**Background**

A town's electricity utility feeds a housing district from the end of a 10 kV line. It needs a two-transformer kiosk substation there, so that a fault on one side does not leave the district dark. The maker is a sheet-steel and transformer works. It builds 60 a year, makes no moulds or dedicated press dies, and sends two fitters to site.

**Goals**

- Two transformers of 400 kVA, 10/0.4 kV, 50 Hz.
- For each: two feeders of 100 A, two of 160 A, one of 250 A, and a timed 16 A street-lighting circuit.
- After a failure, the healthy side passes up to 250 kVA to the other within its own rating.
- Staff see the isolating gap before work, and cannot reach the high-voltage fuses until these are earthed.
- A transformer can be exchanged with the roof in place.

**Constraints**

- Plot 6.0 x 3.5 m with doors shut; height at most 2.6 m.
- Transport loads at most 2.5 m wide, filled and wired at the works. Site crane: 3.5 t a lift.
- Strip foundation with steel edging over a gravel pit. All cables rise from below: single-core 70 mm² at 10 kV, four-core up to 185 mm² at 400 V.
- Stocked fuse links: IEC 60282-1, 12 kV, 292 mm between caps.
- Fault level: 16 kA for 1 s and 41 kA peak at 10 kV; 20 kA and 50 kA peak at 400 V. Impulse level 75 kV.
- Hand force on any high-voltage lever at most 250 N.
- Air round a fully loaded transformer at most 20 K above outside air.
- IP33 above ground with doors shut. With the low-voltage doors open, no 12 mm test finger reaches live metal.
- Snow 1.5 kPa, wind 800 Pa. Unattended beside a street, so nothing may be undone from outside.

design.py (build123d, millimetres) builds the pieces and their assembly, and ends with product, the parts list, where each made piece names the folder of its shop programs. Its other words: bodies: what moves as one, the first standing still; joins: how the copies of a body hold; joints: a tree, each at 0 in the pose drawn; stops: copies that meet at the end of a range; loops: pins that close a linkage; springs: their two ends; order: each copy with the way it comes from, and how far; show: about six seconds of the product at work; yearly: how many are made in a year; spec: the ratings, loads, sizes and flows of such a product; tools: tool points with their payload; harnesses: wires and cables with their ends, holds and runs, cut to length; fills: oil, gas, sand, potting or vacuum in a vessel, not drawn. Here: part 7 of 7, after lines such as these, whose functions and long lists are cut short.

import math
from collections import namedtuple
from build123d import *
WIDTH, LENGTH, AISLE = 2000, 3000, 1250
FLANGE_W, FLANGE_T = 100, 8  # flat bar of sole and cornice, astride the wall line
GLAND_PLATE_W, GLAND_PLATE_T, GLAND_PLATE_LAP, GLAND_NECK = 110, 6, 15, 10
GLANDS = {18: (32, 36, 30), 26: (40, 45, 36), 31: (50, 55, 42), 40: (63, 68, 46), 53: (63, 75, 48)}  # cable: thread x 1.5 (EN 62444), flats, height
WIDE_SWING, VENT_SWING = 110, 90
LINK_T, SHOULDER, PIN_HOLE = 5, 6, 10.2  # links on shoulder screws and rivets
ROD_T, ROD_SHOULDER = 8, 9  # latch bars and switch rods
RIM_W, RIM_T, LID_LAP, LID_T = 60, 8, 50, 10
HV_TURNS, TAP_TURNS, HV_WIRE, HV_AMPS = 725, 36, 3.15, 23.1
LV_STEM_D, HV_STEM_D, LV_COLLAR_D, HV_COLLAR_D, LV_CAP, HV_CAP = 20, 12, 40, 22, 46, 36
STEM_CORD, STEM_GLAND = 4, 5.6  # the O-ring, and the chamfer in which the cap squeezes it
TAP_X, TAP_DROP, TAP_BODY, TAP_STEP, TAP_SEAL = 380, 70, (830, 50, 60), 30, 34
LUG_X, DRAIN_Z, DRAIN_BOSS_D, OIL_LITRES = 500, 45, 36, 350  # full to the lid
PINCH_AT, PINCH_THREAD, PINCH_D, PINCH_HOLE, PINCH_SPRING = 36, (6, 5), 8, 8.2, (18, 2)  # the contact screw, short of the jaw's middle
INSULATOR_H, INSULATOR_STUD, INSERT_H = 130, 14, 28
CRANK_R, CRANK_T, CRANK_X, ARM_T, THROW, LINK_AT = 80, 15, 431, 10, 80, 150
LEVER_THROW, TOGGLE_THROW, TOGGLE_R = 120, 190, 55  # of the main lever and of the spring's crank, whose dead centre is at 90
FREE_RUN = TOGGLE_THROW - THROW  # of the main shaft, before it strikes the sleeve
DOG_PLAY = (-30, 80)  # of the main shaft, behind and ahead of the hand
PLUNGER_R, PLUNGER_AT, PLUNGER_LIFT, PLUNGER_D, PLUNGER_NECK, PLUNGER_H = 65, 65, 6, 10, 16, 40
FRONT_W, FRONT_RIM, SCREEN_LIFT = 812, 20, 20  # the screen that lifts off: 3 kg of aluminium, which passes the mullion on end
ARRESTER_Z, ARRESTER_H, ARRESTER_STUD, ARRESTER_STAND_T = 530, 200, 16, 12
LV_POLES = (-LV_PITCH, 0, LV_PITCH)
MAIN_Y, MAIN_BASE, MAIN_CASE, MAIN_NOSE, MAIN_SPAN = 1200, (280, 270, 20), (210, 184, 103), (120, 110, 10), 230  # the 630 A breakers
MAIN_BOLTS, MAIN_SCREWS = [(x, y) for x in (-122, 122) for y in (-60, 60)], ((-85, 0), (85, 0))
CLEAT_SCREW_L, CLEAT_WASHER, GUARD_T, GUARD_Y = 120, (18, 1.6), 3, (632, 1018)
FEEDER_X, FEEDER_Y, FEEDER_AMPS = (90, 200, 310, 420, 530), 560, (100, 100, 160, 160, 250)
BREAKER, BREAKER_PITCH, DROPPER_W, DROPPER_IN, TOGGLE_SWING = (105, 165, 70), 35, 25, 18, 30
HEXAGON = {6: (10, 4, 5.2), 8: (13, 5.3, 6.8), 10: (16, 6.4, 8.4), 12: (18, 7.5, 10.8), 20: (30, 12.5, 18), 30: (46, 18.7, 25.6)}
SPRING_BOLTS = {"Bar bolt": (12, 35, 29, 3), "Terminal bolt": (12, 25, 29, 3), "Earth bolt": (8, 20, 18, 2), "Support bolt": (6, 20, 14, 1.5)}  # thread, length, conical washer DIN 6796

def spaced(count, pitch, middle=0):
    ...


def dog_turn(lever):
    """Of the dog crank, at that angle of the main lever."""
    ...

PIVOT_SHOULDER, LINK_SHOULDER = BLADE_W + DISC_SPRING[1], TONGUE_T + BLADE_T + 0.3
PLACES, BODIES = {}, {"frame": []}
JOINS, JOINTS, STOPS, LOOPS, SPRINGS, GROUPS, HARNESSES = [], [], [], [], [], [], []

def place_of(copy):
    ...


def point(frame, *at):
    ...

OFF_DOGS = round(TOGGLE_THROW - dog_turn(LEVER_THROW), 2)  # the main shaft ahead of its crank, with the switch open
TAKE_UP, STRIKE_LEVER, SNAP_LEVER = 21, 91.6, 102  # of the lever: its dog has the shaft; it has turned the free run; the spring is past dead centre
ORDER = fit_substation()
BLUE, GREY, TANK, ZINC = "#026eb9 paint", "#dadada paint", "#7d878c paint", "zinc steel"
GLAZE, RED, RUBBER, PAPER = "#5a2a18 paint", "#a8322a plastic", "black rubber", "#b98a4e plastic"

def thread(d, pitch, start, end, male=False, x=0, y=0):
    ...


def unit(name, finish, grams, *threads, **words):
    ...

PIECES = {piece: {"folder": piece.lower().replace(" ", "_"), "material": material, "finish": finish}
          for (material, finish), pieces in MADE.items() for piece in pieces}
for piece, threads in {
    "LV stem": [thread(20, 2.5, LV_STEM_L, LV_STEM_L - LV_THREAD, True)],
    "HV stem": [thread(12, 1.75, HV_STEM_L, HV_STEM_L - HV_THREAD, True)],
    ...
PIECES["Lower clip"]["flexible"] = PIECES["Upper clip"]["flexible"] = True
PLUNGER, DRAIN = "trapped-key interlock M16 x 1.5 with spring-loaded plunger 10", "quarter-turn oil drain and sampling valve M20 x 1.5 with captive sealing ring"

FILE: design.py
LOCK, TAPS = "weld-on quarter-turn cam lock 20, with T-handle key", "off-circuit tap changer 12 kV 30 A, 5 positions with detent"
MAIN_BREAKERS = {kind: f"moulded-case circuit breaker 3-pole 400 V 630 A 36 kA, set to {amps} A, with spreaders and {lock}"
                 for kind, amps, lock in (("Incomer", 570, "trapped-key lock, and a shunt trip 230 V"), ("Tie", 400, "padlock lugs"))}
MAIN_THREADS = [*[thread(12, 1.75, MAIN_BASE[2], 2, x=x, y=y) for x in LV_POLES for y in spaced(2, MAIN_SPAN)],
                *[thread(5, 0.8, MAIN_CASE[2], MAIN_CASE[2] - 8, x=x, y=y) for x, y in MAIN_SCREWS]]
PIECES |= {piece: {"bought": piece.replace(kind, standard)} for piece in PLACES
           for kind, standard in (("Bolt", "ISO4017"), ("Screw", "ISO7045")) if piece.startswith(kind + " M")}
PIECES |= {
    "Thin nut M30": {"bought": "ISO4035 M30x2"},
    "Tapping screw 4.8x19": {"bought": "TAPPING 4.8x19"},
    "Tapping screw 4.8x9.5": {"bought": "TAPPING 4.8x9.5"},
    "Cleat screw": unit(f"socket head screw M6 x {CLEAT_SCREW_L} with captive washer {CLEAT_WASHER[0]}", ZINC, 31,
                        thread(6, 1, CLEAT_WASHER[1] - CLEAT_SCREW_L, CLEAT_WASHER[1] - CLEAT_SCREW_L + 24, True), material="steel"),
    "Bar nut": unit("nut M12 with captive conical spring washer 29", ZINC, 27, thread(12, 1.75, 0, 13.8), material="steel"),
    **{piece: unit(f"hexagon bolt M{d} x {length} with captive conical spring washer {washer}", ZINC, round(d * d * (length + 25) / 150),
                   thread(d, {6: 1, 8: 1.25, 12: 1.75}[d], 0, thick - length, True), material="steel") for piece, (d, length, washer, thick) in SPRING_BOLTS.items()},
    "Bridge link": unit("tinned copper braid connector 300 mm2 with pressed palms 60 x 6, 270 long", "tin", 810, material="copper"),
    "Stem nut": unit("nut M20 with captive conical spring washer 45", ZINC, 115, thread(20, 2.5, 0, 23), material="steel"),
    "Clip rivet": {"bought": "RIVET 8x6.8", "material": "copper", "finish": "copper"},
    "Cross pin": unit("slotted spring pin ISO 8752, 6 x 40", "blackened steel", 6, material="spring steel"),
    "Tank pin": unit("parallel pin ISO 2338 25 x 80, unhardened", "steel", 305, material="steel"),
    "Stop pin": {"bought": "ISO2338 10x20"},
    **{piece: unit(f"shoulder screw M8 with locking patch, shoulder 10 x {length}", ZINC, grams, thread(8, 1.25, 0, -9, True), material="steel")
       for piece, length, grams in (("Shoulder screw", SHOULDER, 13), ("Rod screw", ROD_SHOULDER, 15))},
    "Lever pin": unit("shoulder screw M12, shoulder 16 x 12, with captive disc spring 31.5 x 16.3, 500 N", ZINC, 76, thread(12, 1.75, 0, -18, True), material="steel"),
    "Lever grip": unit("fixed taper handle 26 x 80, stud M8", "black plastic", 55, thread(8, 1.25, 0, -9, True)),
    **{piece: unit(f"self-adhesive hollow EPDM sponge door seal 14 x 25, 40 N a metre, {metres} m", RUBBER, 55 * metres, material="foam")
       for piece, metres in (("Gable seal", 5.3), ("Bay seal", 4.9), ("Entry seal", 5.1))},
    **{f"Cable gland {cable}": unit(f"nickel-plated brass cable gland M{size} x 1.5 IP68, for cable {cable}", "nickel", round(flats ** 2 / 10, -1),
                                    thread(size, 1.5, 0, -GLAND_NECK, True)) for cable, (size, flats, _) in GLANDS.items()},
    "Hinge pintle": unit("weld-on drop hinge 16 x 120, pin half with brass washer", BLUE, 120, material="steel"),
    "Hinge socket": unit("weld-on drop hinge 16 x 120, socket half", BLUE, 80, material="steel"),
    "Plunger body": unit(PLUNGER, "stainless steel", 160, thread(PLUNGER_NECK, 1.5, 0, -ARM_T, True)),
    "Plunger pin": unit(PLUNGER, "stainless steel", 60),
    "Lock body": unit(LOCK, GREY, 110, material="steel"),
    "Lock cam": unit(LOCK, "stainless steel", 50, material="stainless steel"),
    "Tap changer": unit(TAPS, PAPER, 2800, thread(30, 2, 30, 0, True)),
    "Tap knob": unit(TAPS, "black plastic", 80),
    "Oil gauge": unit("float oil level gauge M20 x 1.5 with captive sealing ring", "#d8d2b8 plastic", 220, thread(20, 1.5, 0, -LID_T, True)),
    "Thermometer": unit("dial oil thermometer 0-120 C with a contact 230 V 5 A set to 95 C, pocket M20 x 1.5 and captive sealing ring", "stainless steel", 480,
                        thread(20, 1.5, 0, -LID_T, True)),
    "Relief valve": unit("pressure relief valve and filler plug 0.1 bar M20 x 1.5 with captive sealing ring", "brass", 420, thread(20, 1.5, 0, -LID_T, True)),
    "Drain valve": unit(DRAIN, "brass", 320, thread(20, 1.5, 0, -16, True)),
    "Drain plug": unit(DRAIN, "brass", 80),
    "LV stem seal": {"bought": f"ORING {LV_STEM_D}x{STEM_CORD}", "material": "rubber NBR"},
    "HV stem seal": {"bought": f"ORING {HV_STEM_D}x{STEM_CORD}", "material": "rubber NBR"},
    "Tap seal": {"bought": f"ORING {TAP_SEAL}x{STEM_CORD}", "material": "rubber NBR"},
    "Duct strip": unit("transformer duct strip, pressboard sticks 16 x 6 on a 1 mm web, 410 wide", PAPER, 700, material="pressboard"),
    "Pivot screw": unit("shoulder screw M8, shoulder 10 x 14", ZINC, 22, thread(8, 1.25, 0, -10, True), material="steel"),
    "Link screw": unit(f"shoulder screw M8, shoulder 10 x {LINK_SHOULDER}", ZINC, 21, thread(8, 1.25, 0, -13, True), material="steel"),
    "Link nut": unit("all-metal prevailing-torque nut M8", ZINC, 5, thread(8, 1.25, 0, HEXAGON[8][2]), material="steel"),
    "Pivot nut": unit("prevailing-torque nut M8 with captive disc spring 23 x 10.2, 300 N", ZINC, 9, thread(8, 1.25, 0, HEXAGON[8][2]), material="steel"),
    **{piece: unit(f"shoulder screw M6 with locking patch, shoulder 8 x 11, with captive disc springs 18 x 8.2, {newtons} N", ZINC, 11,
                   thread(PINCH_THREAD[0], 1, 0, -PINCH_THREAD[1], True), material="steel") for piece, newtons in (("Contact screw", 60), ("Knife screw", 80))},
    "Post insulator": unit("indoor porcelain post insulator 12 kV 4 kN, IEC 60273 J4-75, with a stud M16 locked in its foot insert", GLAZE, 1400,
                           thread(16, 2, -INSULATOR_STUD, 0, True), thread(12, 1.75, INSULATOR_H, INSULATOR_H - INSERT_H), material="porcelain"),
    "HV fuse": unit("HV fuse link 12 kV 50 A 31.5 kA, e = 292", GLAZE, 1700),
    "Surge arrester": unit("zinc-oxide surge arrester 12 kV 10 kA", "#8c9296 rubber", 1600,
                           thread(12, 1.75, -ARRESTER_STUD, 0, True), thread(12, 1.75, ARRESTER_H, ARRESTER_H - INSERT_H)),
    "Current transformer": unit("current transformer 600/5 A class 0.5 with bar clamp", "#2b2b2b plastic", 550),
    **{f"{part} {amps} A": unit(f"moulded-case circuit breaker 3-pole 400 V {amps} A 25 kA with Al/Cu box terminals", finish, grams)
       for amps in FEEDER_AMPS for part, finish, grams in (("Breaker", "#e4e4e0 plastic", 2000), ("Toggle", "black plastic", 15))},
    **{f"{kind} breaker": unit(name, "#e4e4e0 plastic", 9500, *MAIN_THREADS) for kind, name in MAIN_BREAKERS.items()},
    **{f"{kind} toggle": unit(name, "black plastic", 90) for kind, name in MAIN_BREAKERS.items()},
    "Energy meter": unit("three-phase energy meter 3 x 230/400 V 5 A", "#c9cccd plastic", 1400),
    "Ammeter": unit("panel ammeter 72 x 72, 600/5 A, snap-in", "#f0f0ec plastic", 200),
    "Voltmeter": unit("panel voltmeter 72 x 72, 500 V, snap-in", "#f0f0ec plastic", 200),
    "LV arrester": unit("modular surge arrester 3-pole 275 V 20 kA with built-in back-up fuses", "#e4e4e0 plastic", 330),
    "Auxiliary breaker": unit("miniature circuit breaker 3-pole 400 V 6 A 25 kA", "#e4e4e0 plastic", 340),
    "Fuse holder": unit("modular fuse holder 3 x 1-pole 400 V with blown-fuse indicators and links 10 x 38 gG 4 A 100 kA", "#e4e4e0 plastic", 200),
    "Lighting breaker": unit("miniature circuit breaker 3-pole 400 V 16 A 25 kA", "#e4e4e0 plastic", 340),
    "Time switch": unit("modular astronomical time switch 230 V 16 A", "#e4e4e0 plastic", 180),
    "Test strip": unit("test terminal strip 16-way 6 mm2 500 V with sliding links and bridges", "#a9adb0 plastic", 420),
    "Heater": unit("touch-safe PTC cabinet heater 230 V 50 W with thermostat and thermal fuse, class II", "#2b2b2b plastic", 300),
    "Lamp": unit("LED cabinet lamp 230 V 5 W with switch and magnet feet, class II", "#f0f0ec plastic", 200),
    "Bay fan": unit("exhaust fan 250 with upright storm louvre, 230 V 110 W, 1000 m3/h, with thermostat, gasket and mesh, IP44, class II", GREY, 4200),
    "Collar seal": unit("self-adhesive EPDM sealing strip 12 x 4, 1.15 m", RUBBER, 60, material="rubber"),
    "Grommet": unit("rubber grommet 9 x 14 for sheet 2", RUBBER, 2, material="rubber"),
    "Latch pin": unit("plain headed pin 10 x 18, weldable steel", GREY, 19, material="steel"),
    "Tap clamp": unit("tinned busbar tap-off clamp for bar 6 thick, 4 x 1.5-16 mm2", ZINC, 90),
    "PEN clamp": unit("tinned busbar conductor clamp for bar 6 thick, 35-185 mm2", ZINC, 210),
    "Lighting contactor": unit("modular contactor 3-pole 25 A, coil 230 V", "#e4e4e0 plastic", 350),
    "DIN rail": unit("DIN rail TH 35 x 7.5, slotted, 290 long", ZINC, 95, material="steel"),
}

# Supplies, in each kiosk
#   10 kV, 23.1 A, site cable: terminal bars (arresters), blades, jaws, 50 A fuses, fuse bars, wall bushings, HV links, HV stems, HV windings, tap changer (star point)
#   400 V, 578 A, LV windings: leads, LV stems, LV links, inlets through 600/5 A current transformers, incomer breaker (570 A), taps, buses, droppers, five feeder breakers
#   Neutral: star bar, neutral lead, stem, link, inlet, PEN bus, two main earth leads, body
#   Tie, 400 V, 400 A: buses of kiosk 1, its tie breaker, risers, bridge bars, bridge links, risers, tie breaker and buses of kiosk 2
#   Feeders, 400 V, 100 to 250 A: each breaker and its PEN clamp, feeder cable
#   Metering, 5 A, 2.5 mm2: current transformers, test strip, energy meter, ammeters; S2 earthed at the strip
#   Metering, 400 V, 6 A, 1.5 mm2: tap clamps, auxiliary breaker, test strip, energy meter, voltmeter
#   Own supplies, 230 V, 4 A each: tap clamps, fuse holder; L1 the bay's fan, L2 the thermometer's contact and the incomer's shunt trip, L3 lamp and heater
#   Street lighting, 400 V, 16 A: tap clamps, lighting breaker, contactor, lighting cable; its coil through the time switch
#   Earth: HV arresters and cable screens go to the arrester stand, the earthing switch (on jaws and fuse bars) by two braids to the wall rail, and the core's strap to its clamp and the tank;
#     stand, rail, tank strap, door bonds and bridge bonds go to the welded body, the LV arrester to the PEN bus, and the body's two bosses to the site's loop
# Interlocks, in each HV cell: lever and blades both stand open before the earthing switch shuts, and that shuts before the front screen lifts; and back likewise
# Against back-feed, the earthing lever is freed only by the key that the LV incomer gives up when it is locked off
# The cable and the open blades stay live behind the screwed screens and the shelf; the cable is earthed at the line's own switch
product = {
    "name": "Two-transformer kiosk substation 2 x 400 kVA, 10/0.4 kV",
    "yearly": 60,
    "pieces": PIECES,
    "bodies": BODIES,
    "joins": JOINS,
    "joints": JOINTS,
    "stops": STOPS,
    "loops": LOOPS,
    "springs": SPRINGS,
    "harnesses": HARNESSES,
    "order": ORDER,
    "fills": [{"in": f"Tank floor-{k}", "of": "mineral oil", "litres": OIL_LITRES} for k in (1, 2)],
    "show": [
        {"move": {"kiosk 1 LV latch": 90, "kiosk 1 near bay latch": 90, "kiosk 1 entry lock": 90, "kiosk 1 HV latch": 90, "kiosk 2 LV latch": 90}, "seconds": 0.8},
        {"move": {**{f"kiosk {end} {hand} door": WIDE_SWING for end in ("1 LV", "1 HV", "2 LV") for hand in ("left", "right")},
                  "kiosk 1 near bay left door": VENT_SWING, "kiosk 1 near bay right door": VENT_SWING, "kiosk 1 entry door": WIDE_SWING}, "seconds": 2},
        {"light": True, "seconds": 0.3},
        {"move": {f"kiosk 1 feeder {k + 1}": TOGGLE_SWING for k in range(len(FEEDER_X))}, "seconds": 0.4},
        {"move": {"kiosk 1 LV incomer": TOGGLE_SWING}, "seconds": 0.4},
        {"move": {"kiosk 1 HV switch": SNAP_LEVER, "kiosk 1 HV switch dogs": DOG_PLAY[0]}, "seconds": 0.7},
        {"move": {"kiosk 1 HV switch dogs": round(FREE_RUN - dog_turn(SNAP_LEVER), 2)}, "seconds": 0.1},
        {"move": {"kiosk 1 HV switch dogs": round(TOGGLE_THROW - dog_turn(SNAP_LEVER), 2), "kiosk 1 HV switch sleeve": THROW}, "seconds": 0.15},
        {"move": {"kiosk 1 HV switch": LEVER_THROW, "kiosk 1 HV switch dogs": OFF_DOGS}, "seconds": 0.2},
        {"move": {"kiosk 1 earthing switch plunger": PLUNGER_LIFT}, "seconds": 0.2},
        {"move": {"kiosk 1 earthing switch": THROW}, "seconds": 0.7},
        {"move": {"kiosk 1 HV screen": SCREEN_LIFT, "kiosk 1 LV tie": -TOGGLE_SWING, "kiosk 2 LV tie": -TOGGLE_SWING}, "seconds": 0.7},
    ],

    "spec": {
        "size": [2 * WIDTH + AISLE + FLANGE_W, LENGTH + FLANGE_W, 2315],
        "grams": 5460000,
        "volts": 10000, "amps": HV_AMPS, "hz": 50, "ka": 16, "bil_kv": 75, "watts_lost": 12800, "cooling": "ONAN",
        "ip": "IP33",  # above ground: the floor's grille opens into the foundation's oil pit
        "swap": {"pull": [0, 1, 0], "grip": "HV fuse-2", "release": "spring clips, behind the front screen, which lifts off once the fuses are earthed", "live": False, "tools": False},
        "hot": {"Heater-1": 85, "Heater-2": 85},
        "work": [{"drive": "kiosk 1 HV switch sleeve", "by": "spring", "out": "kiosk 1 HV switch blade 2", "travel": 40}],
        "loads": [
            {"on": "Lifting eye-1", "newtons": 10400, "way": [0.31, 0.39, 0.87]},  # a front eye's share of a kiosk with its transformer, on a sling at 60 degrees
            {"on": "Roof sheet-1", "newtons": 5000, "way": [0, 0, -1]},  # snow, 1.5 kPa
            {"on": "Gable leaf-1", "newtons": 1260, "way": [0, 1, 0]},  # wind, 800 Pa
            {"on": "Gable leaf-3", "newtons": 1260, "way": [0, 1, 0]},  # and its suction, on hinges and latch
            {"joint": "kiosk 1 HV switch", "newtons": 250},
        ],
        "flows": [{"of": "mineral oil", "bar": 0.1, "bore": 10, "in": point(place_of("Relief valve-1"), 0, 0, -2 * LID_T),
                   "out": point(place_of("Drain valve-1"), 0, 0, 65), "open": {"kiosk 1 oil drain": 90}, "shut": {"kiosk 1 oil drain": 0}}],
        "mates": [
            ["HV fuse-2", "HV fuse 292"],
            ["Lower clip-2", "HV clips 292", point(place_of("HV fuse-2"), 0, 0, 0), [0, 0, 1]],
            ["DIN rail-1", "DIN rail"],
            ["Auxiliary breaker-1", "DIN foot"],
            ["Ammeter-1", "meter 72"],
            ["Instrument bracket-1", "cutout 72", point(place_of("Ammeter-1"), 0, 0, 0), [0, -1, 0]],
            ["Tank lid-1", "tank hole 1/630", point(place_of("LV gasket-1"), 0, 0, 0), [0, 0, 1]],
            ["LV porcelain-1", "bushing 1/630"],
            ["Current transformer-1", "CT window 60"],
            ["Cable gland 26-1", "gland M40"],
            ["Cable gland 40-1", "gland M63"],
        ],
    },
}
